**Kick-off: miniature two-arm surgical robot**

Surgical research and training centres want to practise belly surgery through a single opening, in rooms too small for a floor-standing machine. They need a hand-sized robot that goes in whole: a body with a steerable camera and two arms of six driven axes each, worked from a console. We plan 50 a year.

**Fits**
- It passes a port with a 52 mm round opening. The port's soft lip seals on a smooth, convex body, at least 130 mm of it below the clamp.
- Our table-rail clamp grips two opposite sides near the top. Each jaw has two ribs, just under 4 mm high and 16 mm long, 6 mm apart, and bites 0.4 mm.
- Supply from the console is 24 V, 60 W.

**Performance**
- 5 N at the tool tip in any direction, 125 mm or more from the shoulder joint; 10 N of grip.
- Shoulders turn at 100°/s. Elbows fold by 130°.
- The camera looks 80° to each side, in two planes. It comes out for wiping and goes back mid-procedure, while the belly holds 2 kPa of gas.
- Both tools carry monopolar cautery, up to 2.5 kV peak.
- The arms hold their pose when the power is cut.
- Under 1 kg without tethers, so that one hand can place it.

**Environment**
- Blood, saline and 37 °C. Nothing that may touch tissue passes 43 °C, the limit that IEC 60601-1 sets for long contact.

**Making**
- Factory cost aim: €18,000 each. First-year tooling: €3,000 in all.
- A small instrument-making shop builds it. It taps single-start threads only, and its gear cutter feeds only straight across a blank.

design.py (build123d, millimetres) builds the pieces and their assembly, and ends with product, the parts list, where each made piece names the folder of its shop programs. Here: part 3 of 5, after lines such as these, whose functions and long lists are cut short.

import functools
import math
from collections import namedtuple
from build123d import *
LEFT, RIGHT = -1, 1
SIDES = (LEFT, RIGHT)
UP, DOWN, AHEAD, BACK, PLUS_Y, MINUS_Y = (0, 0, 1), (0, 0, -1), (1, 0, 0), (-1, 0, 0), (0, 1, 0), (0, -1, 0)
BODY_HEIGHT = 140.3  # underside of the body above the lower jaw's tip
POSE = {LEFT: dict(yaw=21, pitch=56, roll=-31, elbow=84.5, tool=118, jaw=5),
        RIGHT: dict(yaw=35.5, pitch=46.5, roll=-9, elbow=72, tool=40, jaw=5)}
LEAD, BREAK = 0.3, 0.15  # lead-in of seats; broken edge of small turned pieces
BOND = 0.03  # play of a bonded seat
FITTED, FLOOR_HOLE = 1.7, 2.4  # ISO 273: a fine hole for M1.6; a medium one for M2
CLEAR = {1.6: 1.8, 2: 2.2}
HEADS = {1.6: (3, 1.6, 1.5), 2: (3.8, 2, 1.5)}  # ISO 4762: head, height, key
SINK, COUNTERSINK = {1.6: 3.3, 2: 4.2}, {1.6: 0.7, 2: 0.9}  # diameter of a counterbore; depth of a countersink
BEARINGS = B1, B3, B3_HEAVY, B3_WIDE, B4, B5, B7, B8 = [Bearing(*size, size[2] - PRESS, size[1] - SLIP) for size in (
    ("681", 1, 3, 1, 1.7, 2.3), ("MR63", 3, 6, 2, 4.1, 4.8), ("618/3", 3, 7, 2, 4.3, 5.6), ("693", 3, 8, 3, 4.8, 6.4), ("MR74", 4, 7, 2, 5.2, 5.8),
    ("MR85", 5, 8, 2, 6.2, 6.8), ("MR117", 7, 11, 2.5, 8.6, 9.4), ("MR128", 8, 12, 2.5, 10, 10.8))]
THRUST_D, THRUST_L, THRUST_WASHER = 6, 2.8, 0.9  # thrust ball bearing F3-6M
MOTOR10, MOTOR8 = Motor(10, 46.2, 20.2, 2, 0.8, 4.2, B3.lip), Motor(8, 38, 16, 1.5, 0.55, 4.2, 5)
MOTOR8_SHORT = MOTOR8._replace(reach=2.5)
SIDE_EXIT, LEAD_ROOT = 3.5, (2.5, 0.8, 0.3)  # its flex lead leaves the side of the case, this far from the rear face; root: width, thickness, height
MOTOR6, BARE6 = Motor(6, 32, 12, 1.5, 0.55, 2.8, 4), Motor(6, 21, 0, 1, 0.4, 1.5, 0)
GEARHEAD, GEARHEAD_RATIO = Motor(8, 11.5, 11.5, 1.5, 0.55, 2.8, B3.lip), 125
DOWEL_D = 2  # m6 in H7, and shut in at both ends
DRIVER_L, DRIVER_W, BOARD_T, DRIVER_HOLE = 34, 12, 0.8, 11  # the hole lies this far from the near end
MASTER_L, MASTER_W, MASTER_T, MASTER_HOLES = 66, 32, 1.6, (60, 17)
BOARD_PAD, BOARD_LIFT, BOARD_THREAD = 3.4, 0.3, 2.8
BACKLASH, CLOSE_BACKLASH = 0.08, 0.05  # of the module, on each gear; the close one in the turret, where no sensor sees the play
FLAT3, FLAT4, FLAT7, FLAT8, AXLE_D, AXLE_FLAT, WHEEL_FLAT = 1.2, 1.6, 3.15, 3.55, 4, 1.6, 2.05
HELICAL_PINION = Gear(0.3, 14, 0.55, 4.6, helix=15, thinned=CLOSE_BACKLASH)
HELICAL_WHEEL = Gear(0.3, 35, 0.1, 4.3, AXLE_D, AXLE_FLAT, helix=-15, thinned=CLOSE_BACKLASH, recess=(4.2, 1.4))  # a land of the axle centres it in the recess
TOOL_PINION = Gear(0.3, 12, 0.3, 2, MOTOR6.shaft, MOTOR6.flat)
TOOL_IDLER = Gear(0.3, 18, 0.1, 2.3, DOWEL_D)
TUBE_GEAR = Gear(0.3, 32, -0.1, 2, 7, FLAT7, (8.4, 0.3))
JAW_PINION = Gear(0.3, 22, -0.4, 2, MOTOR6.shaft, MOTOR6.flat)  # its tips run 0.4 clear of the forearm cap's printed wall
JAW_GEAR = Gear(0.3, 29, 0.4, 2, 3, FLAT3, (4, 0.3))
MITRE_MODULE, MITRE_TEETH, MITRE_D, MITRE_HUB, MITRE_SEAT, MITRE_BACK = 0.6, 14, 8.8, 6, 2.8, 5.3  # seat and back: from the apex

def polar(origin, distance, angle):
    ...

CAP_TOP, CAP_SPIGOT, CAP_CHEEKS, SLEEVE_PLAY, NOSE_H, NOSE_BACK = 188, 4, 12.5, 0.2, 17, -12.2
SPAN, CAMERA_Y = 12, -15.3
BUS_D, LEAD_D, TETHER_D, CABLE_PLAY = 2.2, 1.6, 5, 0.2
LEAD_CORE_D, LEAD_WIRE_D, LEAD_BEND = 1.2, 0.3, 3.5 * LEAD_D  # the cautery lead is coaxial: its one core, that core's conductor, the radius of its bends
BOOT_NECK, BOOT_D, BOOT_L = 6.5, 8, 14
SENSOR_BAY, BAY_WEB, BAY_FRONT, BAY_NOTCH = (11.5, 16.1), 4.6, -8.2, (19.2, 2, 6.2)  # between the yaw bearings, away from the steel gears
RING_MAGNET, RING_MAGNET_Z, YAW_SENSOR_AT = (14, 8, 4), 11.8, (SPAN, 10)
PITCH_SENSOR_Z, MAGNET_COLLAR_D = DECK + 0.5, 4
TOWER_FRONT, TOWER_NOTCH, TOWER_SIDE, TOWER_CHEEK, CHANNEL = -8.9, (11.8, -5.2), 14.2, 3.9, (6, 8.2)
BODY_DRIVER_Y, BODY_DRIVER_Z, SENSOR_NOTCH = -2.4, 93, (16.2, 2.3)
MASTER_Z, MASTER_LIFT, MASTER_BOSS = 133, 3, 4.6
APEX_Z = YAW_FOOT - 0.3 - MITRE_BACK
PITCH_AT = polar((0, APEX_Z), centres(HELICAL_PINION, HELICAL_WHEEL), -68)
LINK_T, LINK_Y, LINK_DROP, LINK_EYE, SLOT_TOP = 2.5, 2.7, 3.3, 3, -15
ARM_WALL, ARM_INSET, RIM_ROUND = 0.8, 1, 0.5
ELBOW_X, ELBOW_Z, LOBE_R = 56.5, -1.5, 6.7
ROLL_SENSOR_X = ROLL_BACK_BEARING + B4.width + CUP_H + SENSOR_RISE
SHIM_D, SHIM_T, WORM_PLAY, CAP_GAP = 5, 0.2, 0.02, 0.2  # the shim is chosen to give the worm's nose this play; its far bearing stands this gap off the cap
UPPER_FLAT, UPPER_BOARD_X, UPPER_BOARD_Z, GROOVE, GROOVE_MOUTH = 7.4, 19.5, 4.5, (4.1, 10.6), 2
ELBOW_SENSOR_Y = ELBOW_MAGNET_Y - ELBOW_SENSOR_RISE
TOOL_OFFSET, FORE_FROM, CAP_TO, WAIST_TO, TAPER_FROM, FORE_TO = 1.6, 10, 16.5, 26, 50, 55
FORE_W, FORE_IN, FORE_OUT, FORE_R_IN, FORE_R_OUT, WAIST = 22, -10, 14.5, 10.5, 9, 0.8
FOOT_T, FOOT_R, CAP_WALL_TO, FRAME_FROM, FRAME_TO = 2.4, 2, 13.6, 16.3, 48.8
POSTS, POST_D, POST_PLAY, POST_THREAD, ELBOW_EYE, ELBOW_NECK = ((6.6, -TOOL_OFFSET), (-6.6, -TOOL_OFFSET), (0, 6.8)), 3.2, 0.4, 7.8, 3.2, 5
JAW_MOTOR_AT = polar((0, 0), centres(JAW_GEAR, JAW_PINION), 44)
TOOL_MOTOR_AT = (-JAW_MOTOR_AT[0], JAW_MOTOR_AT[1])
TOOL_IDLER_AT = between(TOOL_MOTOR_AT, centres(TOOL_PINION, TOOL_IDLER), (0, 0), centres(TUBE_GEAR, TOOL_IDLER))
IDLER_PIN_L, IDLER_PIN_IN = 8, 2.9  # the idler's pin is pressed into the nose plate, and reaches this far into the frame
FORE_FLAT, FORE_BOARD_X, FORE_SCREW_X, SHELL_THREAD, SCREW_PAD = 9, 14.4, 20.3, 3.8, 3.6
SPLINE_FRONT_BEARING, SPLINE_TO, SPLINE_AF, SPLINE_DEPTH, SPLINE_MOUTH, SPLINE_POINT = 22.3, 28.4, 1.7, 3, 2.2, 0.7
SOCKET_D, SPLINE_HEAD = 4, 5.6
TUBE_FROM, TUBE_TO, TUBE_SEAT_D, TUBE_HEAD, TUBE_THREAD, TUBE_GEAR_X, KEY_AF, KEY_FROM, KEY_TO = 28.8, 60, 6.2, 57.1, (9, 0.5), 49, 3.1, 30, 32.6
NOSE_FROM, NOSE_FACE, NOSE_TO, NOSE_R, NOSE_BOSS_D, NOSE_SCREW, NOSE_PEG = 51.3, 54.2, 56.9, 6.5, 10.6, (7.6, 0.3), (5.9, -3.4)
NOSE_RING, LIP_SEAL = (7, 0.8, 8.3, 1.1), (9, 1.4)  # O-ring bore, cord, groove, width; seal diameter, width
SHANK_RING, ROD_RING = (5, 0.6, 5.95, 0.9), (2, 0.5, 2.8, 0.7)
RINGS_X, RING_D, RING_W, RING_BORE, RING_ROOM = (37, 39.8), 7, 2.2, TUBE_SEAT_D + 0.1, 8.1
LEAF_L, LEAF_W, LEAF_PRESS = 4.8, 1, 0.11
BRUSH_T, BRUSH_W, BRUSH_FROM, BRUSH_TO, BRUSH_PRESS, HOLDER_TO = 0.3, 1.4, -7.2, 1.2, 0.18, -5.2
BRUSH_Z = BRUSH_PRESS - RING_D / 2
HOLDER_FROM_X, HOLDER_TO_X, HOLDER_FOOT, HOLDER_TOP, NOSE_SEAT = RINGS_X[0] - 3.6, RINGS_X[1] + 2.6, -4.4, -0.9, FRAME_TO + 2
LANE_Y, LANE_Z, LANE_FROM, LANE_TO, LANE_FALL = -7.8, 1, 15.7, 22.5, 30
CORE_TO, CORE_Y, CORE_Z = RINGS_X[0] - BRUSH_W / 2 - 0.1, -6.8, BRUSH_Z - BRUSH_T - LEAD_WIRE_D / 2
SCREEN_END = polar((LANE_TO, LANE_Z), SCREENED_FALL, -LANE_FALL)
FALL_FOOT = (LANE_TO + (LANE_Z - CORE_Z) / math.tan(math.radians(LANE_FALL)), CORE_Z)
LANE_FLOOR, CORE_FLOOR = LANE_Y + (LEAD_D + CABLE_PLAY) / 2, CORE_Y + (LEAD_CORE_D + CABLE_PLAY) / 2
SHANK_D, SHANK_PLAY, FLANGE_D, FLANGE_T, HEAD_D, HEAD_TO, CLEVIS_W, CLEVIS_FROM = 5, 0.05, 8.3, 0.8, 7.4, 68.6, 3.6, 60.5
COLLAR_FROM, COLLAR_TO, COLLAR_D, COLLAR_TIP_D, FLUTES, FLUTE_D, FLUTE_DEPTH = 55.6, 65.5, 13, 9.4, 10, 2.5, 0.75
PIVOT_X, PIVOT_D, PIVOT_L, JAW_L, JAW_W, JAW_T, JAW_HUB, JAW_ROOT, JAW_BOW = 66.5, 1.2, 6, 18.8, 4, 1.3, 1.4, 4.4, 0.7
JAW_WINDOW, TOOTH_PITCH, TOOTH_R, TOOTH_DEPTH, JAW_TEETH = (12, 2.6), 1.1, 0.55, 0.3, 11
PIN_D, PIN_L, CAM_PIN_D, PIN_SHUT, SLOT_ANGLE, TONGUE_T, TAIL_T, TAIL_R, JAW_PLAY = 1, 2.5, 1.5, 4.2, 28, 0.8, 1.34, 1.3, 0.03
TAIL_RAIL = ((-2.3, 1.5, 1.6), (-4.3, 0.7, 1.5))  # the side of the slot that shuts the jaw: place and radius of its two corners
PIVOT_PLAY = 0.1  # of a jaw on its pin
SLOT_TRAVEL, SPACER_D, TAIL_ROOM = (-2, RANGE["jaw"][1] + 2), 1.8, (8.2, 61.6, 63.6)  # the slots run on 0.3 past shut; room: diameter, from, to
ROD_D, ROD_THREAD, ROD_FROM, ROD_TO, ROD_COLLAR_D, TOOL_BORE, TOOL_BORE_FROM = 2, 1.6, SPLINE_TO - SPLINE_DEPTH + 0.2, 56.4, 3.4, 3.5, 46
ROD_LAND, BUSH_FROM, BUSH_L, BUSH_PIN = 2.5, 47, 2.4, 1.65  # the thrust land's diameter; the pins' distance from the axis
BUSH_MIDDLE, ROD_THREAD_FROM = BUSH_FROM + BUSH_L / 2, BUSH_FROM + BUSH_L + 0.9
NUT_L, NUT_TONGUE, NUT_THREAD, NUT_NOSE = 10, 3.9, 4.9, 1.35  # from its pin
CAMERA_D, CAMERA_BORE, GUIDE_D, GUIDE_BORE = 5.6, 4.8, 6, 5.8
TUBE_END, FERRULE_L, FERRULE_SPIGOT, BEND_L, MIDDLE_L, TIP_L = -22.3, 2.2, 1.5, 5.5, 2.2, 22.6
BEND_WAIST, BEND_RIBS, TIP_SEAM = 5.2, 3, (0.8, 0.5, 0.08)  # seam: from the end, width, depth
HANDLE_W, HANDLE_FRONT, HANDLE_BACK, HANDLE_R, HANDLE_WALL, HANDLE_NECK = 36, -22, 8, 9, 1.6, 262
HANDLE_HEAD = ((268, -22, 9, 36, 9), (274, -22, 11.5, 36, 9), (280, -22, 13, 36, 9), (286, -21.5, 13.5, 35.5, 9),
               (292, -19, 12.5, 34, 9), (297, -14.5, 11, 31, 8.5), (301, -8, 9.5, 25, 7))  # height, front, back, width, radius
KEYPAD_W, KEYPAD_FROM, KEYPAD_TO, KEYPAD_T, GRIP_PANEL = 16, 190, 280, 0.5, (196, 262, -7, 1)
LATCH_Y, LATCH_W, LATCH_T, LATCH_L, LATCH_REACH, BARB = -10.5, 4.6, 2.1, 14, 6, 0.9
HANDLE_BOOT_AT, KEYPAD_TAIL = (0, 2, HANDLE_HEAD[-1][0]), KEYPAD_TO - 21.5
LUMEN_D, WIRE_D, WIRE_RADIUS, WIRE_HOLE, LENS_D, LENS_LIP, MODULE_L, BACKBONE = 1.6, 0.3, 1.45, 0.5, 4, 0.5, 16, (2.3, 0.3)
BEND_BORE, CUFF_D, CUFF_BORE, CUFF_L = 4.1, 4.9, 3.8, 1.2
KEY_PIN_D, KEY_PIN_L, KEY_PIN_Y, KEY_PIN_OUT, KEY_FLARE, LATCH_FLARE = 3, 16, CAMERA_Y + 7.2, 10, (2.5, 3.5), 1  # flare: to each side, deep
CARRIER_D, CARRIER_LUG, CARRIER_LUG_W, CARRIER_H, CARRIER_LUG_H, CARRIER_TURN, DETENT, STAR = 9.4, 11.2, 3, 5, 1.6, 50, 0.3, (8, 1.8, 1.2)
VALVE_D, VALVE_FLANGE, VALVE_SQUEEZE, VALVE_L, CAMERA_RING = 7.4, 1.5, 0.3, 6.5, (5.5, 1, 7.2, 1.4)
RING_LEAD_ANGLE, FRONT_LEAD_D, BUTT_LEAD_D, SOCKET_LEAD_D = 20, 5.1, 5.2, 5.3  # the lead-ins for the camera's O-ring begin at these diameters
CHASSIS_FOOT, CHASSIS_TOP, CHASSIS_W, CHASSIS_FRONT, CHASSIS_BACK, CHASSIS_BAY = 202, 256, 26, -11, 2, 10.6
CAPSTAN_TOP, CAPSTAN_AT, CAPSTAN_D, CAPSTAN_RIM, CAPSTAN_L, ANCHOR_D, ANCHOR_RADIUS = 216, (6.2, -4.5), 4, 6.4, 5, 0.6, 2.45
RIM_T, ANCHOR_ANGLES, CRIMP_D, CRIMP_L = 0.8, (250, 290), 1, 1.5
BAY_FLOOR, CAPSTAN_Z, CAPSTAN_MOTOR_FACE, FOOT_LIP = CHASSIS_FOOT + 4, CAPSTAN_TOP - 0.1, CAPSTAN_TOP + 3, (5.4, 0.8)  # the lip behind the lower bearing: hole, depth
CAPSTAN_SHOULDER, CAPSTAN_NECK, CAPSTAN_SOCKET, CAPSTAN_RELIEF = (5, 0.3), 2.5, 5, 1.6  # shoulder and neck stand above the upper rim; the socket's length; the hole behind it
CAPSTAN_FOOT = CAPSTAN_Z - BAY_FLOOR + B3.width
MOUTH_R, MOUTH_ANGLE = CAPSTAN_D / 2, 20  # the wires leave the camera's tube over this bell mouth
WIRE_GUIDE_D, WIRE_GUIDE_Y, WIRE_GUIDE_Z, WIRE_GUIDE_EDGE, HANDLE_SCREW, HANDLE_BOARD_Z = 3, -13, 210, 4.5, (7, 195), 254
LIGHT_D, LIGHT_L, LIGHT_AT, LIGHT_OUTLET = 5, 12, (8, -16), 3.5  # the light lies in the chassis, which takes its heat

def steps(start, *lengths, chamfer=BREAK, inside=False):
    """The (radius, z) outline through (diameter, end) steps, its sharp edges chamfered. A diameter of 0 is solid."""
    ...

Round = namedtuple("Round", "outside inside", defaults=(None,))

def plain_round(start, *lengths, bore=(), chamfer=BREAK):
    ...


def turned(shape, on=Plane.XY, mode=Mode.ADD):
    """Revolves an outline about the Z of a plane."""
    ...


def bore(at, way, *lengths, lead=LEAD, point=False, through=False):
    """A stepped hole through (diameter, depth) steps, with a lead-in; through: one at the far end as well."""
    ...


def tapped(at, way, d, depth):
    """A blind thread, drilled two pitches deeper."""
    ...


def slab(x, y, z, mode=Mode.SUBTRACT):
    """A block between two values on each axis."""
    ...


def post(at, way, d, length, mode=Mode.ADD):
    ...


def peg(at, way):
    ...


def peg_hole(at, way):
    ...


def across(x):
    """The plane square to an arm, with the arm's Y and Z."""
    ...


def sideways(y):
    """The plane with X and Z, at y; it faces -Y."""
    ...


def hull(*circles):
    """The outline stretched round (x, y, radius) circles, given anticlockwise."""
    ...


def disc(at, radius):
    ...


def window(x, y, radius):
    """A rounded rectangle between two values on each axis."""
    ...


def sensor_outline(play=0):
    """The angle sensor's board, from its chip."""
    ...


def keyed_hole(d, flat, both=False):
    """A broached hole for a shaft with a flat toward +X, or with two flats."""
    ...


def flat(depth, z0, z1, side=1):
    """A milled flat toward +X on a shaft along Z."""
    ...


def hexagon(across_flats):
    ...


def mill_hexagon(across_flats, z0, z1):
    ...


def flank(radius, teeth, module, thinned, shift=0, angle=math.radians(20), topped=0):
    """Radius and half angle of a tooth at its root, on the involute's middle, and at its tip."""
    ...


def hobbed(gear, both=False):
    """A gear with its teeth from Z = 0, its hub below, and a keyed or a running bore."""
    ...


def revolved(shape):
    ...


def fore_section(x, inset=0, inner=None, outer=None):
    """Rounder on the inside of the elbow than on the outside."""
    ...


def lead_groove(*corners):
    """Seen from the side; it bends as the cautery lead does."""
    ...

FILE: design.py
def make_forearm_frame():
    length, foot = FRAME_TO - FRAME_FROM, FORE_FROM + FOOT_T
    board_screw = (FORE_BOARD_X + DRIVER_HOLE, 0)
    with BuildPart() as frame:
        extrude(fore_section(FRAME_FROM, WAIST + ARM_INSET), length, dir=AHEAD)
        slab((FRAME_FROM, FRAME_TO), (-FORE_W, FORE_W), (FORE_FLAT, FORE_OUT))
        # the cautery lead is bedded in this groove, which deepens where the screen ends and the core goes on alone
        extrude(sideways(LANE_FLOOR) * lead_groove((FRAME_FROM, LANE_Z), (LANE_TO, LANE_Z), SCREEN_END), FORE_W, dir=MINUS_Y, mode=Mode.SUBTRACT)
        extrude(sideways(CORE_FLOOR) * lead_groove(SCREEN_END, FALL_FOOT, (HOLDER_FROM_X, CORE_Z)), FORE_W, dir=MINUS_Y, mode=Mode.SUBTRACT)
        tapped((FORE_SCREW_X, 0, FORE_IN + WAIST + ARM_INSET), UP, 1.6, SHELL_THREAD)
        for at in POSTS:
            post((foot, *at), AHEAD, POST_D, FRAME_FROM - foot)
            tapped((foot, *at), AHEAD, 1.6, POST_THREAD)
        bore((FRAME_FROM, *TOOL_MOTOR_AT), AHEAD, (MOTOR6.d, MOTOR6.length), (MOTOR6.nose, length), lead=0.2)
        bore((FRAME_TO, *JAW_MOTOR_AT), BACK, (MOTOR6.d, MOTOR6.length), (MOTOR6.nose, length), lead=0.2)
        bore((FRAME_TO, 0, 0), BACK, (RING_ROOM, FRAME_TO - TUBE_FROM - B5.width - 0.3), (B5.seat, FRAME_TO - TUBE_FROM), (B5.lip, FRAME_TO - TUBE_FROM + 0.4),
             (B3.seat, FRAME_TO - SPLINE_FRONT_BEARING), (B3.lip, length), lead=0.2)
        bore((FRAME_FROM, 0, 0), AHEAD, (B3.seat, B3.width), lead=0.2)
        for side in (-1, 1):
            tapped((FRAME_TO, side * NOSE_SCREW[0], NOSE_SCREW[1]), BACK, 1.6, 3.6)
            peg_hole((FRAME_TO, side * NOSE_PEG[0], NOSE_PEG[1]), BACK)
        bore((FRAME_TO, *TOOL_IDLER_AT), BACK, (DOWEL_D + BOND, IDLER_PIN_IN + 0.6), lead=BREAK, point=True)
        extrude(Plane.XY.offset(HOLDER_TOP) * window((HOLDER_FROM_X - 0.6, HOLDER_TO_X + 0.6), (-FORE_W, BRUSH_TO + 2.2), 1.6), FORE_IN, mode=Mode.SUBTRACT)
        post((*board_screw, FORE_FLAT), UP, BOARD_PAD, BOARD_LIFT)
        tapped((*board_screw, FORE_FLAT + BOARD_LIFT), DOWN, 1.6, BOARD_THREAD)
    return frame.part


def make_nose_plate():
    """Insulating, like the frame. Its two pegs set its bearing in line with the frame's."""
    ring_floor = NOSE_TO - LIP_SEAL[1] - NOSE_RING[3]
    ear = HEADS[1.6][0] / 2
    with BuildPart() as plate:
        extrude(across(NOSE_FROM) * (disc((0, 0), NOSE_R) + hull((0, 0, 4), (*TOOL_IDLER_AT, 1.9))), NOSE_FACE - NOSE_FROM, dir=AHEAD)
        post((NOSE_FACE, 0, 0), AHEAD, NOSE_BOSS_D, NOSE_TO - NOSE_FACE)
        for side in (-1, 1):
            y, peg_at = side * NOSE_SCREW[0], (side * NOSE_PEG[0], NOSE_PEG[1])
            extrude(across(FRAME_TO) * hull(*[(y, NOSE_SCREW[1], ear), (side * 4.2, -0.5, 3), (*peg_at, ear)][::side]), NOSE_FROM + 1 - FRAME_TO, dir=AHEAD)
            peg((FRAME_TO, *peg_at), BACK)
            bore((NOSE_FACE, y, NOSE_SCREW[1]), BACK, (SINK[1.6], NOSE_FACE - NOSE_SEAT), (FITTED, NOSE_FACE - FRAME_TO), lead=0)
        bore((FRAME_TO, 0, 0), AHEAD, (B7.od + 0.4, NOSE_FROM - FRAME_TO), lead=0)
        bore((NOSE_FROM, 0, 0), AHEAD, (B7.seat, B7.width), (B7.lip, B7.width + 0.2), lead=BREAK)
        bore((NOSE_TO, 0, 0), BACK, (LIP_SEAL[0], LIP_SEAL[1]), (NOSE_RING[2], NOSE_TO - ring_floor), (B7.bore + 0.3, NOSE_TO - NOSE_FROM), lead=BREAK)
        bore((NOSE_FROM, *TOOL_IDLER_AT), AHEAD, (DOWEL_D, NOSE_FACE - NOSE_FROM), lead=0)
    return plate.part


JAW_GEAR_X = FRAME_FROM - JAW_GEAR.hub[1] - JAW_GEAR.width
SPLINE_SHAFT = plain_round(JAW_GEAR_X, (B3.bore - BOND, SPLINE_FRONT_BEARING + B3.width), (4, SPLINE_FRONT_BEARING + B3.width + 0.4), (SPLINE_HEAD, SPLINE_TO))
SPLINE_SOCKET = Round(steps(SPLINE_TO - SPLINE_DEPTH, (SOCKET_D, SPLINE_TO))[:2] + [(SOCKET_D / 2, SPLINE_TO)])
TOOL_TUBE = plain_round(TUBE_FROM, (B5.bore - BOND, TUBE_FROM + B5.width), (TUBE_SEAT_D, TUBE_GEAR_X), (B7.bore - BOND, TUBE_HEAD), (TUBE_THREAD[0], TUBE_TO),
                        bore=[(KEY_AF, KEY_TO), (SHANK_D, TUBE_TO - SHANK_RING[3]), (SHANK_RING[2], TUBE_TO)])
CONTACT_RING = plain_round(-RING_W / 2, (RING_D, RING_W / 2), bore=[(RING_BORE, RING_W / 2)], chamfer=0)


def make_spline_shaft():
    """Plastic, so that the live jaw rod is insulated from the forearm."""
    with BuildPart() as shaft:
        turned(SPLINE_SHAFT)
        flat(FLAT3, JAW_GEAR_X, FRAME_FROM)
        extrude(Plane.XY.offset(SPLINE_TO) * keyed_hole(SOCKET_D, AXLE_FLAT, True), -SPLINE_DEPTH, mode=Mode.SUBTRACT)
        bore((0, 0, SPLINE_TO), DOWN, (2 * AXLE_FLAT, SPLINE_DEPTH + 0.2), lead=0)
    return shaft.part


def make_spline_socket():
    """Hardened, for the jaw rod's hexagon; its two flats load the plastic shaft with 13 MPa."""
    with BuildPart() as socket:
        turned(SPLINE_SOCKET)
        for side in (-1, 1):
            flat(AXLE_FLAT, SPLINE_TO - SPLINE_DEPTH, SPLINE_TO, side)
        extrude(Plane.XY.offset(SPLINE_TO) * hexagon(SPLINE_AF + BOND), -SPLINE_DEPTH, mode=Mode.SUBTRACT)
        turned(Round([(SPLINE_MOUTH / 2, 0), (SPLINE_MOUTH / 2 - 0.45, 0.45)]), Plane((0, 0, SPLINE_TO), z_dir=DOWN), Mode.SUBTRACT)
    return socket.part


def make_tool_tube():
    with BuildPart() as tube:
        turned(TOOL_TUBE)
        flat(FLAT7, TUBE_GEAR_X, NOSE_FROM)
        extrude(Plane.XY.offset(TUBE_FROM) * hexagon(KEY_AF + 0.05), KEY_TO - TUBE_FROM, mode=Mode.SUBTRACT)
        for side, z in zip(SIDES, RINGS_X):  # a slot for each ring's leaf
            front, radius = z + RING_W / 2 - 0.1, LEAF_W / 2 + 0.1
            extrude(Plane.YZ * hull((0, front - LEAF_L + 0.2, radius), (0, front, radius)), RING_D, dir=(side, 0, 0), mode=Mode.SUBTRACT)
    return tube.part


def make_contact_ring():
    return revolved(CONTACT_RING)


def make_contact_leaf():
    """From its root, which is soldered under a ring's front edge; its tip presses on the tool's shank."""
    with BuildPart() as leaf:
        extrude(window((0, LEAF_L), (-LEAF_W / 2, LEAF_W / 2), 0.3), BRUSH_T)
    return leaf.part


def make_brush():
    with BuildPart() as brush:
        extrude(window((-BRUSH_W / 2, BRUSH_W / 2), (BRUSH_FROM, BRUSH_TO), 0.3), BRUSH_T)
    return brush.part


def make_brush_holder():
    """Each brush is potted in its groove. The cautery core ends in a step, where its conductor is soldered across both tails and potted with them."""
    with BuildPart() as holder:
        slab((HOLDER_FROM_X, HOLDER_TO_X), (BRUSH_FROM - 0.3, HOLDER_TO), (HOLDER_FOOT, HOLDER_TOP), Mode.ADD)
        for x in RINGS_X:
            slab((x - BRUSH_W / 2 - 0.1, x + BRUSH_W / 2 + 0.1), (BRUSH_FROM - 1, 0), (HOLDER_FOOT, BRUSH_Z))
        for end, top in ((CORE_TO, CORE_Z + (LEAD_CORE_D + CABLE_PLAY) / 2), (RINGS_X[1], BRUSH_Z)):
            slab((HOLDER_FROM_X, end), (BRUSH_FROM - 1, CORE_FLOOR), (HOLDER_FOOT, top))
    return holder.part


def make_tool_pinion():
    return hobbed(TOOL_PINION)


def make_tool_idler():
    return hobbed(TOOL_IDLER)


def make_tube_gear():
    return hobbed(TUBE_GEAR)


def make_jaw_pinion():
    return hobbed(JAW_PINION)


def make_jaw_gear():
    return hobbed(JAW_GEAR)


# ---------------------------------------------------------------- tool: along Z, the jaws open along X

TOOL_BODY = Round(steps(KEY_FROM, (3.5, KEY_TO + 0.2), (SHANK_D - SHANK_PLAY, TUBE_TO), (FLANGE_D, TUBE_TO + FLANGE_T), (HEAD_D, HEAD_TO))[:-2] + [(HEAD_D / 2, HEAD_TO - 1.3), (HEAD_D / 2 - 1.3, HEAD_TO)],
                  steps(KEY_FROM, (ROD_D + 0.1, TOOL_BORE_FROM - ROD_RING[3]), (ROD_RING[2], TOOL_BORE_FROM), (TOOL_BORE, HEAD_TO), chamfer=0, inside=True))
JAW_ROD = plain_round(ROD_FROM, (ROD_D, TOOL_BORE_FROM + 0.05), (ROD_COLLAR_D, BUSH_FROM - 0.25), (ROD_LAND, BUSH_FROM), (ROD_THREAD, BUSH_FROM + BUSH_L),
                      (1.15, ROD_THREAD_FROM), (ROD_THREAD, ROD_TO), chamfer=0.1)
THRUST_BUSH = plain_round(-BUSH_L / 2, (TOOL_BORE - BOND, BUSH_L / 2), bore=[(ROD_THREAD + 0.05, BUSH_L / 2)], chamfer=0)
JAW_SPACER = plain_round(-TONGUE_T / 2 - JAW_PLAY / 2, (SPACER_D, TONGUE_T / 2 + JAW_PLAY / 2), bore=[(PIVOT_D + 0.05, TONGUE_T / 2 + JAW_PLAY / 2)], chamfer=0)
JAW_NUT = plain_round(-NUT_L, (ROD_COLLAR_D, NUT_NOSE))
COLLAR_SEAT = TUBE_TO + FLANGE_T
COLLAR = Round([(COLLAR_D / 2 - LEAD, COLLAR_FROM), (COLLAR_D / 2, COLLAR_FROM + LEAD), (COLLAR_D / 2, TUBE_HEAD), (COLLAR_TIP_D / 2, COLLAR_TO - LEAD), (COLLAR_TIP_D / 2 - LEAD, COLLAR_TO)],
               steps(COLLAR_FROM, (NOSE_BOSS_D + 0.3, TUBE_HEAD), (TUBE_THREAD[0], COLLAR_SEAT), (HEAD_D + 0.1, COLLAR_TO), inside=True))


def pin_distance(jaw):
    """From the jaws' pivot to the nut's pin, with each jaw open by so many degrees."""
    return PIN_SHUT * math.sin(math.radians(SLOT_ANGLE)) / math.sin(math.radians(SLOT_ANGLE + jaw))


def make_tool_body():
    with BuildPart() as body:
        turned(TOOL_BODY)
        mill_hexagon(KEY_AF, KEY_FROM, KEY_TO + 0.2)
        slab((-HEAD_D, HEAD_D), (-CLEVIS_W / 2, CLEVIS_W / 2), (CLEVIS_FROM, HEAD_TO))
        guide = hull(*[(0, PIVOT_X - pin_distance(jaw), CAM_PIN_D / 2 + 0.05) for jaw in SLOT_TRAVEL])
        extrude(Plane.XZ * guide, HEAD_D, both=True, mode=Mode.SUBTRACT)  # the ears take the side thrust of the nut's pin
        for x, z, d in ((0, PIVOT_X, PIVOT_D + 0.05), (-BUSH_PIN, BUSH_MIDDLE, PIN_D), (BUSH_PIN, BUSH_MIDDLE, PIN_D)):
            bore((x, HEAD_D, z), MINUS_Y, (d, 2 * HEAD_D), lead=0)
    return body.part


def make_jaw_rod():
    """Its hexagon ends in a pyramid, whose edges turn it into the socket. A tool goes in shut, while the jaw motor jogs to shut it further."""
    less = 2 * SPLINE_POINT * math.tan(math.radians(30))
    with BuildPart() as point:
        loft([Plane.XY.offset(ROD_FROM) * hexagon(SPLINE_AF - less), Plane.XY.offset(ROD_FROM + SPLINE_POINT) * hexagon(SPLINE_AF)], ruled=True)
    with BuildPart() as rod:
        turned(JAW_ROD)
        mill_hexagon(SPLINE_AF, ROD_FROM, SPLINE_TO + 0.2)
        slab((-ROD_D, ROD_D), (-ROD_D, ROD_D), (ROD_FROM, ROD_FROM + SPLINE_POINT))
        add(point.part)
    return rod.part


def make_thrust_bush():
    """Stands still between two pins; the rod's small land turns on its face, at 35 MPa under the rated grip."""
    with BuildPart() as bush:
        turned(THRUST_BUSH)
        for side in (-1, 1):
            bore((side * BUSH_PIN, TOOL_BORE, 0), MINUS_Y, (PIN_D, 2 * TOOL_BORE), lead=0)
            slab((side * BUSH_PIN, side * TOOL_BORE), (-TOOL_BORE, TOOL_BORE), (-PIN_D / 2, PIN_D / 2))
    return bush.part


def make_jaw_spacer():
    """Holds the jaws' hubs against the ears, and so their tips in register."""
    return revolved(JAW_SPACER)


def make_jaw_nut():
    """From its pin; the tongue lies between the jaws' tails."""
    with BuildPart() as nut:
        turned(JAW_NUT)
        for side in (-1, 1):
            slab((-3, 3), (side * TONGUE_T / 2, side * 3), (-NUT_TONGUE, NUT_NOSE))
        tapped((0, 0, -NUT_L), UP, ROD_THREAD, NUT_THREAD)
        bore((0, 1, 0), MINUS_Y, (CAM_PIN_D + 0.05, 2), lead=0)
    return nut.part


def flute_line():
    """The middle of the ball that cuts a flute, at its two ends."""
    out = FLUTE_D / 2 - FLUTE_DEPTH
    return (COLLAR_D / 2 + out + 0.3, TUBE_HEAD - 0.2), (COLLAR_TIP_D / 2 + out - 0.05, COLLAR_TO + 1)


def make_tool_collar():
    (r0, z0), (r1, z1) = flute_line()
    with BuildPart() as collar:
        turned(COLLAR)
        post((0, 0, TAIL_ROOM[1]), UP, TAIL_ROOM[0], TAIL_ROOM[2] - TAIL_ROOM[1], Mode.SUBTRACT)  # the open jaws' tails swing into this groove
        for k in range(FLUTES):
            a, b = (Vector(*polar((0, 0), r, 360 * (k + 0.5) / FLUTES), z) for r, z in ((r0, z0), (r1, z1)))
            post(a, b - a, FLUTE_D, (b - a).length, Mode.SUBTRACT)
            with Locations(a):
                Sphere(FLUTE_D / 2 - 0.005, mode=Mode.SUBTRACT)
    return collar.part

def make_jaw():
    """From its pivot along X, the gripping face down; fenestrated, with wavy atraumatic teeth. The rated grip loads its tail with 500 MPa, the peak with 750."""
    shut, opened = (polar((0, 0), pin_distance(jaw), 180 - jaw) for jaw in SLOT_TRAVEL)
    face = lambda x: JAW_BOW * (JAW_L - x) / (JAW_L - JAW_ROOT)
    tail_y = CLEVIS_W / 2 - JAW_PLAY - TAIL_T
    with BuildSketch() as blade:
        Polygon((JAW_ROOT - 1.6, JAW_BOW - 0.3), (JAW_ROOT, JAW_BOW), (JAW_L, 0), (JAW_L, JAW_T - 0.2), (JAW_ROOT, JAW_BOW + JAW_T + 0.2), (JAW_ROOT - 1.6, JAW_BOW + JAW_T - 0.1), align=None)
        with Locations(*[(x := JAW_L - 1.2 - k * TOOTH_PITCH, face(x) + TOOTH_DEPTH - TOOTH_R) for k in range(JAW_TEETH)]):
            Circle(TOOTH_R, mode=Mode.SUBTRACT)
    with BuildSketch() as tail:
        add(hull((0, 0, JAW_HUB), *TAIL_RAIL, (*shut, TAIL_R)))
        add(hull((0, 0, JAW_HUB), (JAW_ROOT - 1, JAW_BOW + 0.55, 0.7)))
        add(hull((*opened, CAM_PIN_D / 2 + 0.03), (*shut, CAM_PIN_D / 2 + 0.03)), mode=Mode.SUBTRACT)
        Circle((PIVOT_D + PIVOT_PLAY) / 2, mode=Mode.SUBTRACT)
    with BuildSketch() as plan:
        Polygon((JAW_ROOT - 1.6, -0.6), (JAW_ROOT + 0.6, -JAW_W / 2), (JAW_L - JAW_W / 2, -JAW_W / 2), (JAW_L - JAW_W / 2, JAW_W / 2), (JAW_ROOT + 0.6, JAW_W / 2), (JAW_ROOT - 1.6, tail_y + TAIL_T), align=None)
        add(disc((JAW_L - JAW_W / 2, 0), JAW_W / 2))
        with Locations((JAW_L - (JAW_W - JAW_WINDOW[1]) / 2 - JAW_WINDOW[0] / 2, 0)):
            SlotOverall(*JAW_WINDOW, mode=Mode.SUBTRACT)
    with BuildPart() as jaw:
        extrude(sideways(JAW_W) * blade.sketch, 2 * JAW_W, dir=MINUS_Y)
        extrude(plan.sketch, 5, both=True, mode=Mode.INTERSECT)
        extrude(sideways(tail_y + TAIL_T) * tail.sketch, TAIL_T, dir=MINUS_Y)
    return jaw.part


# ---------------------------------------------------------------- camera

def ring_lead(d, face, way):
    """A cone from a diameter on an end face up to the camera's full size, which lies this way along Z.
    Every steel end that passes the O-ring has one, with its edges rounded by polishing or tumbling."""
    length = (CAMERA_D - d) / 2 / math.tan(math.radians(RING_LEAD_ANGLE))
    return [(d / 2, face), (CAMERA_D / 2, face + way * length)][::way]


CAMERA_TUBE = Round([*ring_lead(BUTT_LEAD_D, TUBE_END, 1), *ring_lead(SOCKET_LEAD_D, CHASSIS_FOOT, -1)], steps(TUBE_END, (CAMERA_BORE, CHASSIS_FOOT), chamfer=0, inside=True))
FERRULE = Round([*steps(-FERRULE_SPIGOT, (CAMERA_BORE - BOND, 0), chamfer=0.1)[:2], ((CAMERA_BORE - BOND) / 2, 0), *ring_lead(BUTT_LEAD_D, 0, 1), *ring_lead(SOCKET_LEAD_D, FERRULE_L, -1)],
                steps(-FERRULE_SPIGOT, (LUMEN_D, FERRULE_L - CUFF_L), (CUFF_D, FERRULE_L), chamfer=0.1, inside=True))
MIDDLE_RING = plain_round(0, (BEND_BORE - BOND, MIDDLE_L), bore=[(LUMEN_D, MIDDLE_L)], chamfer=0.1)
CAMERA_TIP = Round([*ring_lead(FRONT_LEAD_D, 0, 1), (CAMERA_D / 2, TIP_SEAM[0]), *steps(TIP_SEAM[0], (CAMERA_D - 2 * TIP_SEAM[2], sum(TIP_SEAM[:2])), chamfer=0),
                    (CAMERA_D / 2, sum(TIP_SEAM[:2])), *ring_lead(BUTT_LEAD_D, TIP_L, -1)], steps(0, (LENS_D, LENS_LIP), (CAMERA_BORE, TIP_L), chamfer=0.1, inside=True))
CAPSTAN = plain_round(-CAPSTAN_NECK, (B4.journal, -CAPSTAN_SHOULDER[1]), (CAPSTAN_SHOULDER[0], 0), (CAPSTAN_RIM, RIM_T), (CAPSTAN_D, CAPSTAN_L - RIM_T), (CAPSTAN_RIM, CAPSTAN_L), (B3.journal, CAPSTAN_FOOT))
SOCKET_END = CAPSTAN_SOCKET - CAPSTAN_NECK


def make_camera_tube():
    """Its upper end is bonded into the handle, and has a polished bell mouth where the wires fan out to their capstans."""
    centre = (CAMERA_BORE / 2 + MOUTH_R, CHASSIS_FOOT - MOUTH_R * math.sin(math.radians(MOUTH_ANGLE)))
    throat, middle, rim = (polar(centre, MOUTH_R, 180 - share * MOUTH_ANGLE) for share in (0, 0.5, 1))
    with BuildPart() as tube:
        turned(CAMERA_TUBE)
        with BuildSketch(Plane.XZ):
            with BuildLine():
                ThreePointArc(throat, middle, rim)
                Polyline(rim, (0, rim[1]), (0, throat[1]), throat)
            make_face()
        revolve(axis=Axis.Z, mode=Mode.SUBTRACT)
    return tube.part


def wire_holes(z0, z1):
    for k in range(4):
        bore((*polar((0, 0), WIRE_RADIUS, 90 * k), z0), UP, (WIRE_HOLE, z1 - z0), lead=0)


def make_ferrule():
    with BuildPart() as ferrule:
        turned(FERRULE)
        wire_holes(-FERRULE_SPIGOT, FERRULE_L)
    return ferrule.part


def make_middle_ring():
    with BuildPart() as ring:
        turned(MIDDLE_RING)
        wire_holes(0, MIDDLE_L)
    return ring.part


def bend_outline():
    """Soft ribs, from the middle of the section, where it laps over the middle ring; its cuff is bonded into a ferrule."""
    length, cuff = BEND_L + MIDDLE_L / 2, (CUFF_D - BOND) / 2
    rib = length / BEND_RIBS
    with BuildSketch(Plane.XZ) as outline:
        with BuildLine():
            for k in range(BEND_RIBS):
                ThreePointArc((BEND_WAIST / 2, k * rib), (CAMERA_D / 2, (k + 0.5) * rib), (BEND_WAIST / 2, (k + 1) * rib))
            Polyline((BEND_WAIST / 2, length), (cuff, length), (cuff, length + CUFF_L), (CUFF_BORE / 2, length + CUFF_L), (CUFF_BORE / 2, length - 0.4),
                     (BEND_BORE / 2, length - 0.4), (BEND_BORE / 2, 0), (BEND_WAIST / 2, 0))
        make_face()
    return outline.sketch


def make_bending_sleeve():
    with BuildPart() as sleeve:
        revolve(bend_outline(), Axis.Z)
    return sleeve.part


def make_camera_tip():
    return revolved(CAMERA_TIP)


def make_capstan():
    """Runs between two ball bearings, which take the wires' pull; the gearmotor's shaft gives torque only."""
    with BuildPart() as capstan:
        turned(CAPSTAN)
        bore((0, 0, CAPSTAN_FOOT), DOWN, (CAPSTAN_RELIEF, CAPSTAN_FOOT - SOCKET_END), lead=0, point=True)
        extrude(Plane.XY.offset(-CAPSTAN_NECK) * keyed_hole(MOTOR8.shaft, MOTOR8.flat), CAPSTAN_SOCKET, mode=Mode.SUBTRACT)
        for angle in ANCHOR_ANGLES:  # each wire is drawn taut through the lower rim, and crimped under it in the open bay
            bore((*polar((0, 0), ANCHOR_RADIUS, angle), CAPSTAN_L), DOWN, (ANCHOR_D, RIM_T), lead=0)
    return capstan.part


def handle_section(z, front=HANDLE_FRONT, back=HANDLE_BACK, width=HANDLE_W, radius=HANDLE_R, inset=0):
    return Plane.XY.offset(z) * window((inset - width / 2, width / 2 - inset), (front + inset, back - inset), radius - inset)


def make_handle_shell():
    with BuildPart() as shell:
        extrude(handle_section(CAP_TOP), HANDLE_NECK - CAP_TOP)
        loft([handle_section(HANDLE_NECK), *[handle_section(*row) for row in HANDLE_HEAD]])
        extrude(handle_section(CAP_TOP, inset=HANDLE_WALL), HANDLE_NECK - CAP_TOP, mode=Mode.SUBTRACT)
        loft([handle_section(HANDLE_NECK, inset=HANDLE_WALL), *[handle_section(z - 2 * (z > 290), *row, inset=HANDLE_WALL) for z, *row in HANDLE_HEAD]], mode=Mode.SUBTRACT)
        bore(HANDLE_BOOT_AT, DOWN, (BOOT_NECK, 4), lead=0)
        slab((-KEYPAD_W / 2 - 0.2, KEYPAD_W / 2 + 0.2), (HANDLE_FRONT - 1, HANDLE_FRONT + KEYPAD_T), (KEYPAD_FROM - 0.2, KEYPAD_TO + 0.2))
        slab((-3, 3), (HANDLE_FRONT, HANDLE_FRONT + 3), (KEYPAD_TAIL - 0.5, KEYPAD_TAIL + 0.5))  # the keypad's lead
        for side in SIDES:
            wall, (z0, z1, y0, y1) = side * HANDLE_W / 2, GRIP_PANEL
            extrude(across(wall) * window((y0, y1), (z0, z1), 2), 0.5, both=True, mode=Mode.SUBTRACT)
            for edge in (-1, 1):  # slits free the latch finger
                slab((wall - side * 4, wall + side), (LATCH_Y + edge * LATCH_W / 2, LATCH_Y + edge * (LATCH_W / 2 + 0.6)), (CAP_TOP, CAP_TOP + LATCH_L))
            inner, root, tip, catch = wall - side * LATCH_T, CAP_TOP + LATCH_L + 2, CAP_TOP - LATCH_REACH, CAP_TOP - LATCH_REACH / 2 - 0.35
            finger = Face(Wire.make_polygon([(x, LATCH_Y - LATCH_W / 2, z) for x, z in (
                (inner, root), (inner, tip), (wall - side * 0.4, tip), (wall + side * BARB, catch - 0.6), (wall + side * BARB, catch), (wall, catch), (wall, root + 4))]))
            extrude(finger, LATCH_W, dir=PLUS_Y)
            bore((side * HANDLE_SCREW[0], HANDLE_BACK, HANDLE_SCREW[1]), MINUS_Y, (CLEAR[2], HANDLE_WALL), lead=COUNTERSINK[2])
    return shell.part


def make_handle_chassis():
    with BuildPart() as chassis:
        extrude(handle_section(CAP_TOP, inset=HANDLE_WALL + 0.1), CHASSIS_FOOT - CAP_TOP)
        slab((-CHASSIS_W / 2, CHASSIS_W / 2), (CHASSIS_FRONT, CHASSIS_BACK), (CHASSIS_FOOT, CHASSIS_TOP), Mode.ADD)
        extrude(sideways(CHASSIS_FRONT) * window((-CHASSIS_BAY, CHASSIS_BAY), (BAY_FLOOR, CAPSTAN_TOP), 1.6), CHASSIS_BACK - CHASSIS_FRONT, dir=PLUS_Y, mode=Mode.SUBTRACT)
        bore((0, CAMERA_Y, CAP_TOP), UP, (CAMERA_D + 0.1, CHASSIS_FOOT - CAP_TOP))
        bore((0, KEY_PIN_Y, CAP_TOP), UP, (KEY_PIN_D, KEY_PIN_L - KEY_PIN_OUT + 0.6), lead=0.2, point=True)
        bore((*LIGHT_AT, CAP_TOP), UP, (LIGHT_D, LIGHT_L), (LIGHT_OUTLET, CHASSIS_FOOT - CAP_TOP))
        for side in SIDES:
            slab((side * (HANDLE_W / 2 - LATCH_T - 1.2), side * HANDLE_W), (HANDLE_FRONT, HANDLE_BACK), (CAP_TOP, CHASSIS_FOOT))  # room for the latch
            slab((side * CHASSIS_BAY, side * CHASSIS_W / 2), (WIRE_GUIDE_Y - WIRE_GUIDE_EDGE, CHASSIS_FRONT), (CHASSIS_FOOT, CAPSTAN_TOP), Mode.ADD)
            capstan = (side * CAPSTAN_AT[0], CAPSTAN_AT[1])  # it goes in from above, through its upper bearing's seat
            bore((*capstan, CHASSIS_TOP), DOWN, (MOTOR8.d, CHASSIS_TOP - CAPSTAN_MOTOR_FACE), (B4.seat, CHASSIS_TOP - CAPSTAN_TOP + 1))
            bore((*capstan, BAY_FLOOR + 1), DOWN, (B3.seat, 1 + B3.width), (FOOT_LIP[0], 1 + B3.width + FOOT_LIP[1]), lead=0)
            tapped((side * HANDLE_SCREW[0], HANDLE_BACK - HANDLE_WALL - 0.1, HANDLE_SCREW[1]), MINUS_Y, 2, 5.2)
        bore((CHASSIS_W / 2, WIRE_GUIDE_Y, WIRE_GUIDE_Z), BACK, (WIRE_GUIDE_D + BOND, CHASSIS_W), lead=0.2)
        board_screw = (0, CHASSIS_BACK, HANDLE_BOARD_Z - DRIVER_HOLE)
        post(board_screw, PLUS_Y, BOARD_PAD, BOARD_LIFT)
        tapped((0, CHASSIS_BACK + BOARD_LIFT, board_screw[2]), MINUS_Y, 1.6, BOARD_THREAD)
    return chassis.part


# ---------------------------------------------------------------- boards, bare

def make_driver_board():
    with BuildPart() as board:
        extrude(window((0, DRIVER_L), (-DRIVER_W / 2, DRIVER_W / 2), 1), BOARD_T)
        bore((DRIVER_HOLE, 0, 0), UP, (CLEAR[1.6], BOARD_T), lead=0)
    return board.part


def make_sensor_board():
    with BuildPart() as board:
        extrude(sensor_outline(), BOARD_T)
    return board.part


def make_master_board():
    with BuildPart() as board:
        extrude(window((-MASTER_L / 2, MASTER_L / 2), (-MASTER_W / 2, MASTER_W / 2), 1.5), MASTER_T)
        with GridLocations(*MASTER_HOLES, 2, 2):
            Hole(CLEAR[2] / 2)
    return board.part


# ---------------------------------------------------------------- bought parts

def make_screw(d, length):
    """ISO 4762."""
    head, height, key = HEADS[d]
    with BuildPart() as screw:
        turned(plain_round(-length, (d, 0), (head, height), chamfer=0.1 * d))
        extrude(Plane.XY.offset(height) * hexagon(key), -0.55 * height, mode=Mode.SUBTRACT)
    return screw.part


def make_pan_screw(length):
    """ISO 7045, M1.6."""
    with BuildPart() as screw:
        turned(Round([(0.6, -length), (0.8, 0.2 - length), (0.8, 0), (1.6, 0), (1.6, 0.58), (1, 1.3)]))
        for x, y in ((0.8, 0.2), (0.2, 0.8)):
            slab((-x, x), (-y, y), (0.6, 1.3))
    return screw.part


def make_countersunk_screw(d, length):
    """From the top of its head."""
    head = HEADS[d][0]
    with BuildPart() as screw:
        turned(Round([(d / 2 - 0.2, -length), (d / 2, 0.2 - length), (d / 2, (d - head) / 2 - 0.1), (head / 2, -0.1), (head / 2, 0)]))
        extrude(hexagon(0.75 * d), -0.6, mode=Mode.SUBTRACT)
    return screw.part


def make_backbone():
    d, wall = BACKBONE
    return revolved(plain_round(0, (d, BEND_L + CUFF_L), bore=[(d - 2 * wall, BEND_L + CUFF_L)], chamfer=0))


def make_pin(d, length):
    return revolved(plain_round(0, (d, length), chamfer=d / 10))


def make_inner_ring(size):
    return revolved(plain_round(0, (size.ring, size.width), bore=[(size.bore, size.width)]))


def make_outer_ring(size):
    return revolved(plain_round(0, (size.od, size.width), bore=[(size.ring + 0.2, size.width)]))


def make_thrust_washer(turning):
    """The housing washer; or the shaft washer, with the balls and their cage."""
    start, end, outside, inside = (THRUST_WASHER, THRUST_L, THRUST_D - 0.2, B3.bore) if turning else (0, THRUST_WASHER, THRUST_D - BOND, B3.bore + 0.2)
    return revolved(plain_round(start, (outside, end), bore=[(inside, end)], chamfer=0.1))


def make_worm_shim():
    return revolved(plain_round(0, (SHIM_D, SHIM_T), bore=[(B3.bore, SHIM_T)], chamfer=0))


def make_o_ring(inner, cord):
    with BuildPart() as ring:
        Torus((inner + cord) / 2, cord / 2)
    return ring.part


def make_motor_case(motor):
    """From its front face; the shaft points along +Z."""
    d, socket = motor.d - BOND, 5
    sizes = [(d, -motor.gearhead - 0.3), (d - 0.3, -motor.gearhead), (d, 0)] if motor.gearhead else [(d, 0)]
    return revolved(Round(steps(-motor.length, *sizes), [(0, -motor.length), (0, -socket), (motor.shaft / 2 + 0.02, -socket), (motor.shaft / 2 + 0.02, 0)]))


def make_roll_motor_case():
    """Its flex lead leaves toward +X, so that nothing stands behind its rear face."""
    (width, thickness, height), middle = LEAD_ROOT, SIDE_EXIT - MOTOR8_SHORT.length
    with BuildPart() as case:
        add(make_motor_case(MOTOR8_SHORT))
        slab((0, MOTOR8_SHORT.d / 2 + height), (-thickness / 2, thickness / 2), (middle - width / 2, middle + width / 2), Mode.ADD)
    return case.part


def make_motor_shaft(motor, inside=4.9):
    with BuildPart() as shaft:
        turned(plain_round(-inside, (motor.shaft, motor.reach), chamfer=0.1))
        flat(motor.flat, 0.2, motor.reach)
    return shaft.part


def make_gearhead_case():
    return revolved(plain_round(-GEARHEAD.length, (GEARHEAD.d - BOND, 0), bore=[(BARE6.shaft + 0.04, -5), (GEARHEAD.shaft + 0.04, 0)]))


def make_mitre_gear():
    """From its apex along Z, a tooth on +X."""
    radius, slant = MITRE_MODULE * MITRE_TEETH / 2, math.sqrt(2)
    cone = radius * slant
    side = [(math.tan(math.pi / 4 + math.atan((r - cone) / cone)), a * slant) for r, a in flank(cone, MITRE_TEETH * slant, MITRE_MODULE, CLOSE_BACKLASH)]
    corners = [polar((0, 0), r, 360 * k / MITRE_TEETH + way * a) for k in range(MITRE_TEETH) for way in (-1, 1) for r, a in side[::-way]]
    heel = radius + MITRE_MODULE  # where the back cone passes under the roots
    with BuildPart() as gear:
        loft([Face(Wire.make_polygon([(x * z, y * z, z) for x, y in corners])) for z in (2, MITRE_BACK + 0.5)], ruled=True)
        turned(Round([(MITRE_D / 2, MITRE_SEAT), (MITRE_D / 2, 2 * radius - MITRE_D / 2), (2 * radius - heel, heel), (MITRE_HUB / 2, heel), (MITRE_HUB / 2, MITRE_BACK)]), mode=Mode.INTERSECT)
        extrude(keyed_hole(B3.bore, FLAT3), MITRE_BACK, mode=Mode.SUBTRACT)
    return gear.part


def make_duckbill():
    """Drawn as the camera tube holds it open."""
    return revolved(Round([(CAMERA_D / 2 + 0.3, -VALVE_L), (VALVE_D / 2, -VALVE_L / 2), (VALVE_D / 2, -VALVE_FLANGE), (CARRIER_D / 2, -VALVE_FLANGE), (CARRIER_D / 2, 0)],
                          [(CAMERA_D / 2, -VALVE_L), (CAMERA_D / 2, 1 - VALVE_L), (CAMERA_D / 2 + 0.3, -VALVE_L / 2), (CAMERA_D / 2 + 0.3, 0)]))


def make_lip_seal(shaft, d, width):
    return revolved(Round([(d / 2, 0), (d / 2, width)], [(shaft / 2 + 0.4, 0), (shaft / 2 + 0.4, 0.4), (shaft / 2 - 0.03, width - 0.3), (shaft / 2 - 0.03, width)]))


def make_boot():
    return revolved(Round([(BOOT_NECK / 2, -2), (BOOT_NECK / 2, 0), (BOOT_D / 2, 0), (BOOT_D / 2, 3), (TETHER_D / 2 + 0.5, BOOT_L)], [(TETHER_D / 2, -2), (TETHER_D / 2, BOOT_L)]))


def make_camera_module():
    with BuildPart() as module:
        turned(Round([(LENS_D / 2 - 0.05, 0), (LENS_D / 2 - 0.05, LENS_LIP), (CAMERA_BORE / 2 - 0.03, LENS_LIP), (CAMERA_BORE / 2 - 0.03, MODULE_L)]))
        post((0, 0, 0), UP, 2.4, 0.15, Mode.SUBTRACT)  # the lens, inside its ring of fibre ends
    return module.part


def make_keypad():
    """Lies on X and Y, its keys up."""
    with BuildPart() as pad:
        extrude(window((-KEYPAD_W / 2, KEYPAD_W / 2), (KEYPAD_FROM, KEYPAD_TO), 1), KEYPAD_T)
        with BuildSketch(Plane.XY.offset(KEYPAD_T)):
            add(window((-4.5, 4.5), (KEYPAD_FROM + 3, KEYPAD_FROM + 22), 1))
            add(window((-4.5, 4.5), (KEYPAD_FROM + 30, KEYPAD_FROM + 37), 1))
            with Locations((0, KEYPAD_TO - 14)):
                RegularPolygon(5, 3, rotation=-90)
        extrude(amount=0.5)
    return pad.part


def make_plug():
    """Push-pull plug, from the cable's end down."""
    return revolved(Round([(6, -52), (6, -42), (7.5, -42), (7.5, -20), (6.2, -18), (5.5, -12), (3.2, 0)], [(5, -52), (5, -44), (0, -44), (0, 0)]))


def make_cautery_plug():
    """Shrouded, for the generator; from the cable's end down."""
    return revolved(Round([(7, -44), (7, -16), (5, -12), (2.4, 0)], [(6, -44), (6, -30), (0, -30), (0, 0)]))


# ---------------------------------------------------------------- where each copy goes, what holds it, and in which order

places, bodies, joins, joints, couples, loops, drives, tools, bends, springs, cables = {}, {"frame": []}, [], [], [], [], [], [], [], [], []
BODY = Pos(0, 0, BODY_HEIGHT)
NAMES, AXES = {LEFT: "left", RIGHT: "right"}, ("yaw", "pitch", "roll", "elbow", "tool roll", "jaw")


def spot(at, way=UP, x=None):
    """A place whose Z points the given way."""
    return Plane(at, x_dir=x or (DOWN if way in (AHEAD, BACK) else AHEAD), z_dir=way).location


def point(frame, *at):
    return [round(v, 4) + 0 for v in (frame * Pos(*at)).position]


def heading(frame, way=UP):
    return [round(v, 6) + 0 for v in (frame * Pos(*way)).position - frame.position]


def copy(piece, body, at):
    places.setdefault(piece, []).append(at)
    bodies.setdefault(body, []).append(name := f"{piece}-{len(places[piece])}")
    return name


def put(order, copies, way, travel=70):
    order.append({"put": copies, "from": way, "travel": travel} if order else {"put": copies})


def fit(order, piece, body, at, way=UP, travel=70, **held):
    """One copy, which comes from the given way in its own axes; held: the kind of join, and what to."""
    put(order, [name := copy(piece, body, at)], heading(at, way), travel)
    joins.extend([name, other, kind] for kind, other in held.items())
    return name


def put_group(order, name, group, way, travel=90):
    order.append({"group": name, "steps": group})
    order.append({"put": [f"@{name}"], "from": way, "travel": travel})


def screw(order, piece, body, at, travel=30):
    return fit(order, piece, body, at, travel=travel)

def bearing(order, size, at, way, turning, standing, housing):
    """Pressed into its housing; gives its inner and its outer ring."""
    name = f"Bearing {size.bore}x{size.od}"
    rings = [copy(f"{name} inner", turning, at), copy(f"{name} outer", standing, at)]
    put(order, rings, heading(at, way))
    joins.append([rings[1], housing, "press"])
    return rings


def bond(shaft, *bearings):
    joins.extend([inner, shaft, "glue"] for inner, _ in bearings)


def gearmotor(order, piece, at, body, turning, housing, way=DOWN, case_at=None):
    """Bonded into its seat; gives its case and its shaft."""
    parts = [copy(piece, body, case_at or at), copy(f"{piece} shaft", turning, at)]
    put(order, parts, heading(at, way), 110)
    joins.append([parts[0], housing, "glue"])
    return parts


def meshed(at, gear, mate, centre):
    """The mate on its centre, turned so that its teeth lie in the gear's gaps."""
    local = at.inverse() * centre
    toward = math.degrees(math.atan2(local.position.Y, local.position.X))
    turn = toward + 180 + (180 + toward * gear.teeth) / mate.teeth
    return at * Pos(local.position) * Rot(0, 0, turn) * Rot(0 if heading(local)[2] > 0 else 180, 0, 0)


def shifted(at, along):
    return at * Pos(0, 0, along)


def hinge(name, on, moves, at, limits=None, now=0, **more):
    joints.append({"name": name, "type": "hinge", "on": on, "moves": moves, "at": point(at, 0, 0, 0), "axis": heading(at),
                   **({"range": [v - now for v in limits]} if limits else {}), **more})


def follow(follower, driver, ratio, pair, **more):
    """The ratio holds where both axes point the same way."""
    a, b = (next(j["axis"] for j in joints if j["name"] == name) for name in (follower, driver))
    along = sum(u * v for u, v in zip(a, b))
    couples.append({"follows": follower, "drive": driver, "ratio": -ratio if along < -0.5 else ratio, "between": pair, **more})


def keyed(shaft, hub, at):
    loops.append({"between": [shaft, hub], "at": point(at, 0, 0, 0), "axis": heading(at)})


def drive(joint, motor, rated, peak, speed, **more):
    drives.append({"joint": joint, "by": motor, "rated": rated, "peak": peak, "speed": speed, "brake": False, **more})


def driver_board(order, body, at):
    fit(order, "Driver board", body, at, travel=20)
    screw(order, "Board screw", body, at * Pos(DRIVER_HOLE, 0, BOARD_T), 20)
    return at


Arm = namedtuple("Arm", "turret link upper fore tool")


def arm_frames(side):
    pose = POSE[side]
    turret = BODY * Pos(side * SPAN, 0, 0) * Rot(0, 0, -pose["yaw"] if side == RIGHT else 180 + pose["yaw"])
    link = turret * Pos(PITCH_AT[0], -side * LINK_Y, PITCH_AT[1]) * Rot(0, 90 - pose["pitch"], 0)
    upper = link * Pos(0, 0, -LINK_DROP) * Rot(side * pose["roll"], 0, 0)
    fore = upper * Pos(ELBOW_X, 0, ELBOW_Z) * Rot(0, pose["elbow"], 0) * Pos(0, 0, TOOL_OFFSET)
    return Arm(turret, link, upper, fore, fore * spot((0, 0, 0), AHEAD) * Rot(0, 0, pose["tool"]))


ARMS = {side: arm_frames(side) for side in SIDES}
Shoulder = namedtuple("Shoulder", "yaw axle cross pitch")


def shoulder_frames(side):
    """The yaw shaft, the pitch axle, the cross shaft and the pitch shaft, each turned to its mesh."""
    arm, front = ARMS[side], (0, -side, 0)
    axle = arm.link * spot((0, side * LINK_Y, 0), front)
    cross = meshed(axle, HELICAL_WHEEL, HELICAL_PINION, arm.turret * spot((0, 0, APEX_Z), front))
    x, y, _ = heading((arm.turret * spot((0, 0, APEX_Z), front, UP)).inverse() * cross, AHEAD)
    yaw = arm.turret * spot((0, 0, 0), UP, front)
    return Shoulder(yaw, axle, cross, yaw * Rot(0, 0, 180 / MITRE_TEETH - math.degrees(math.atan2(y, x))))


SHOULDERS = {side: shoulder_frames(side) for side in SIDES}
BODY_BOARDS = {side: BODY * spot((side * (TOWER_SIDE + BOARD_LIFT), BODY_DRIVER_Y, BODY_DRIVER_Z), (side, 0, 0), DOWN) for side in SIDES}
MASTER_BOARD = BODY * spot((0, TOWER_FRONT + MASTER_LIFT, MASTER_Z), PLUS_Y, UP)
HANDLE_BOARD = BODY * spot((0, CHASSIS_BACK + BOARD_LIFT, HANDLE_BOARD_Z), PLUS_Y, DOWN)
CAPSTANS = {side: BODY * spot((side * CAPSTAN_AT[0], CAPSTAN_AT[1], CAPSTAN_Z), DOWN) for side in SIDES}
UPPER_BOARD = spot((UPPER_BOARD_X, UPPER_FLAT + BOARD_LIFT, UPPER_BOARD_Z), PLUS_Y)
FORE_BOARD = spot((FORE_BOARD_X, 0, FORE_FLAT + BOARD_LIFT))
ROLL_SENSOR = spot((ROLL_SENSOR_X + BOARD_T, 0, 0), BACK, PLUS_Y)
ELBOW_SENSOR = spot((ELBOW_X, ELBOW_SENSOR_Y - BOARD_T, ELBOW_Z), PLUS_Y, BACK)
YAW_SENSORS = {side: BODY * spot((side * YAW_SENSOR_AT[0], YAW_SENSOR_AT[1], SENSOR_BAY[0]), UP, (side, 0, 0)) for side in SIDES}
PITCH_SENSORS = {side: BODY * spot((side * SPAN, 0, PITCH_SENSOR_Z), DOWN, (side, 0, 0)) for side in SIDES}
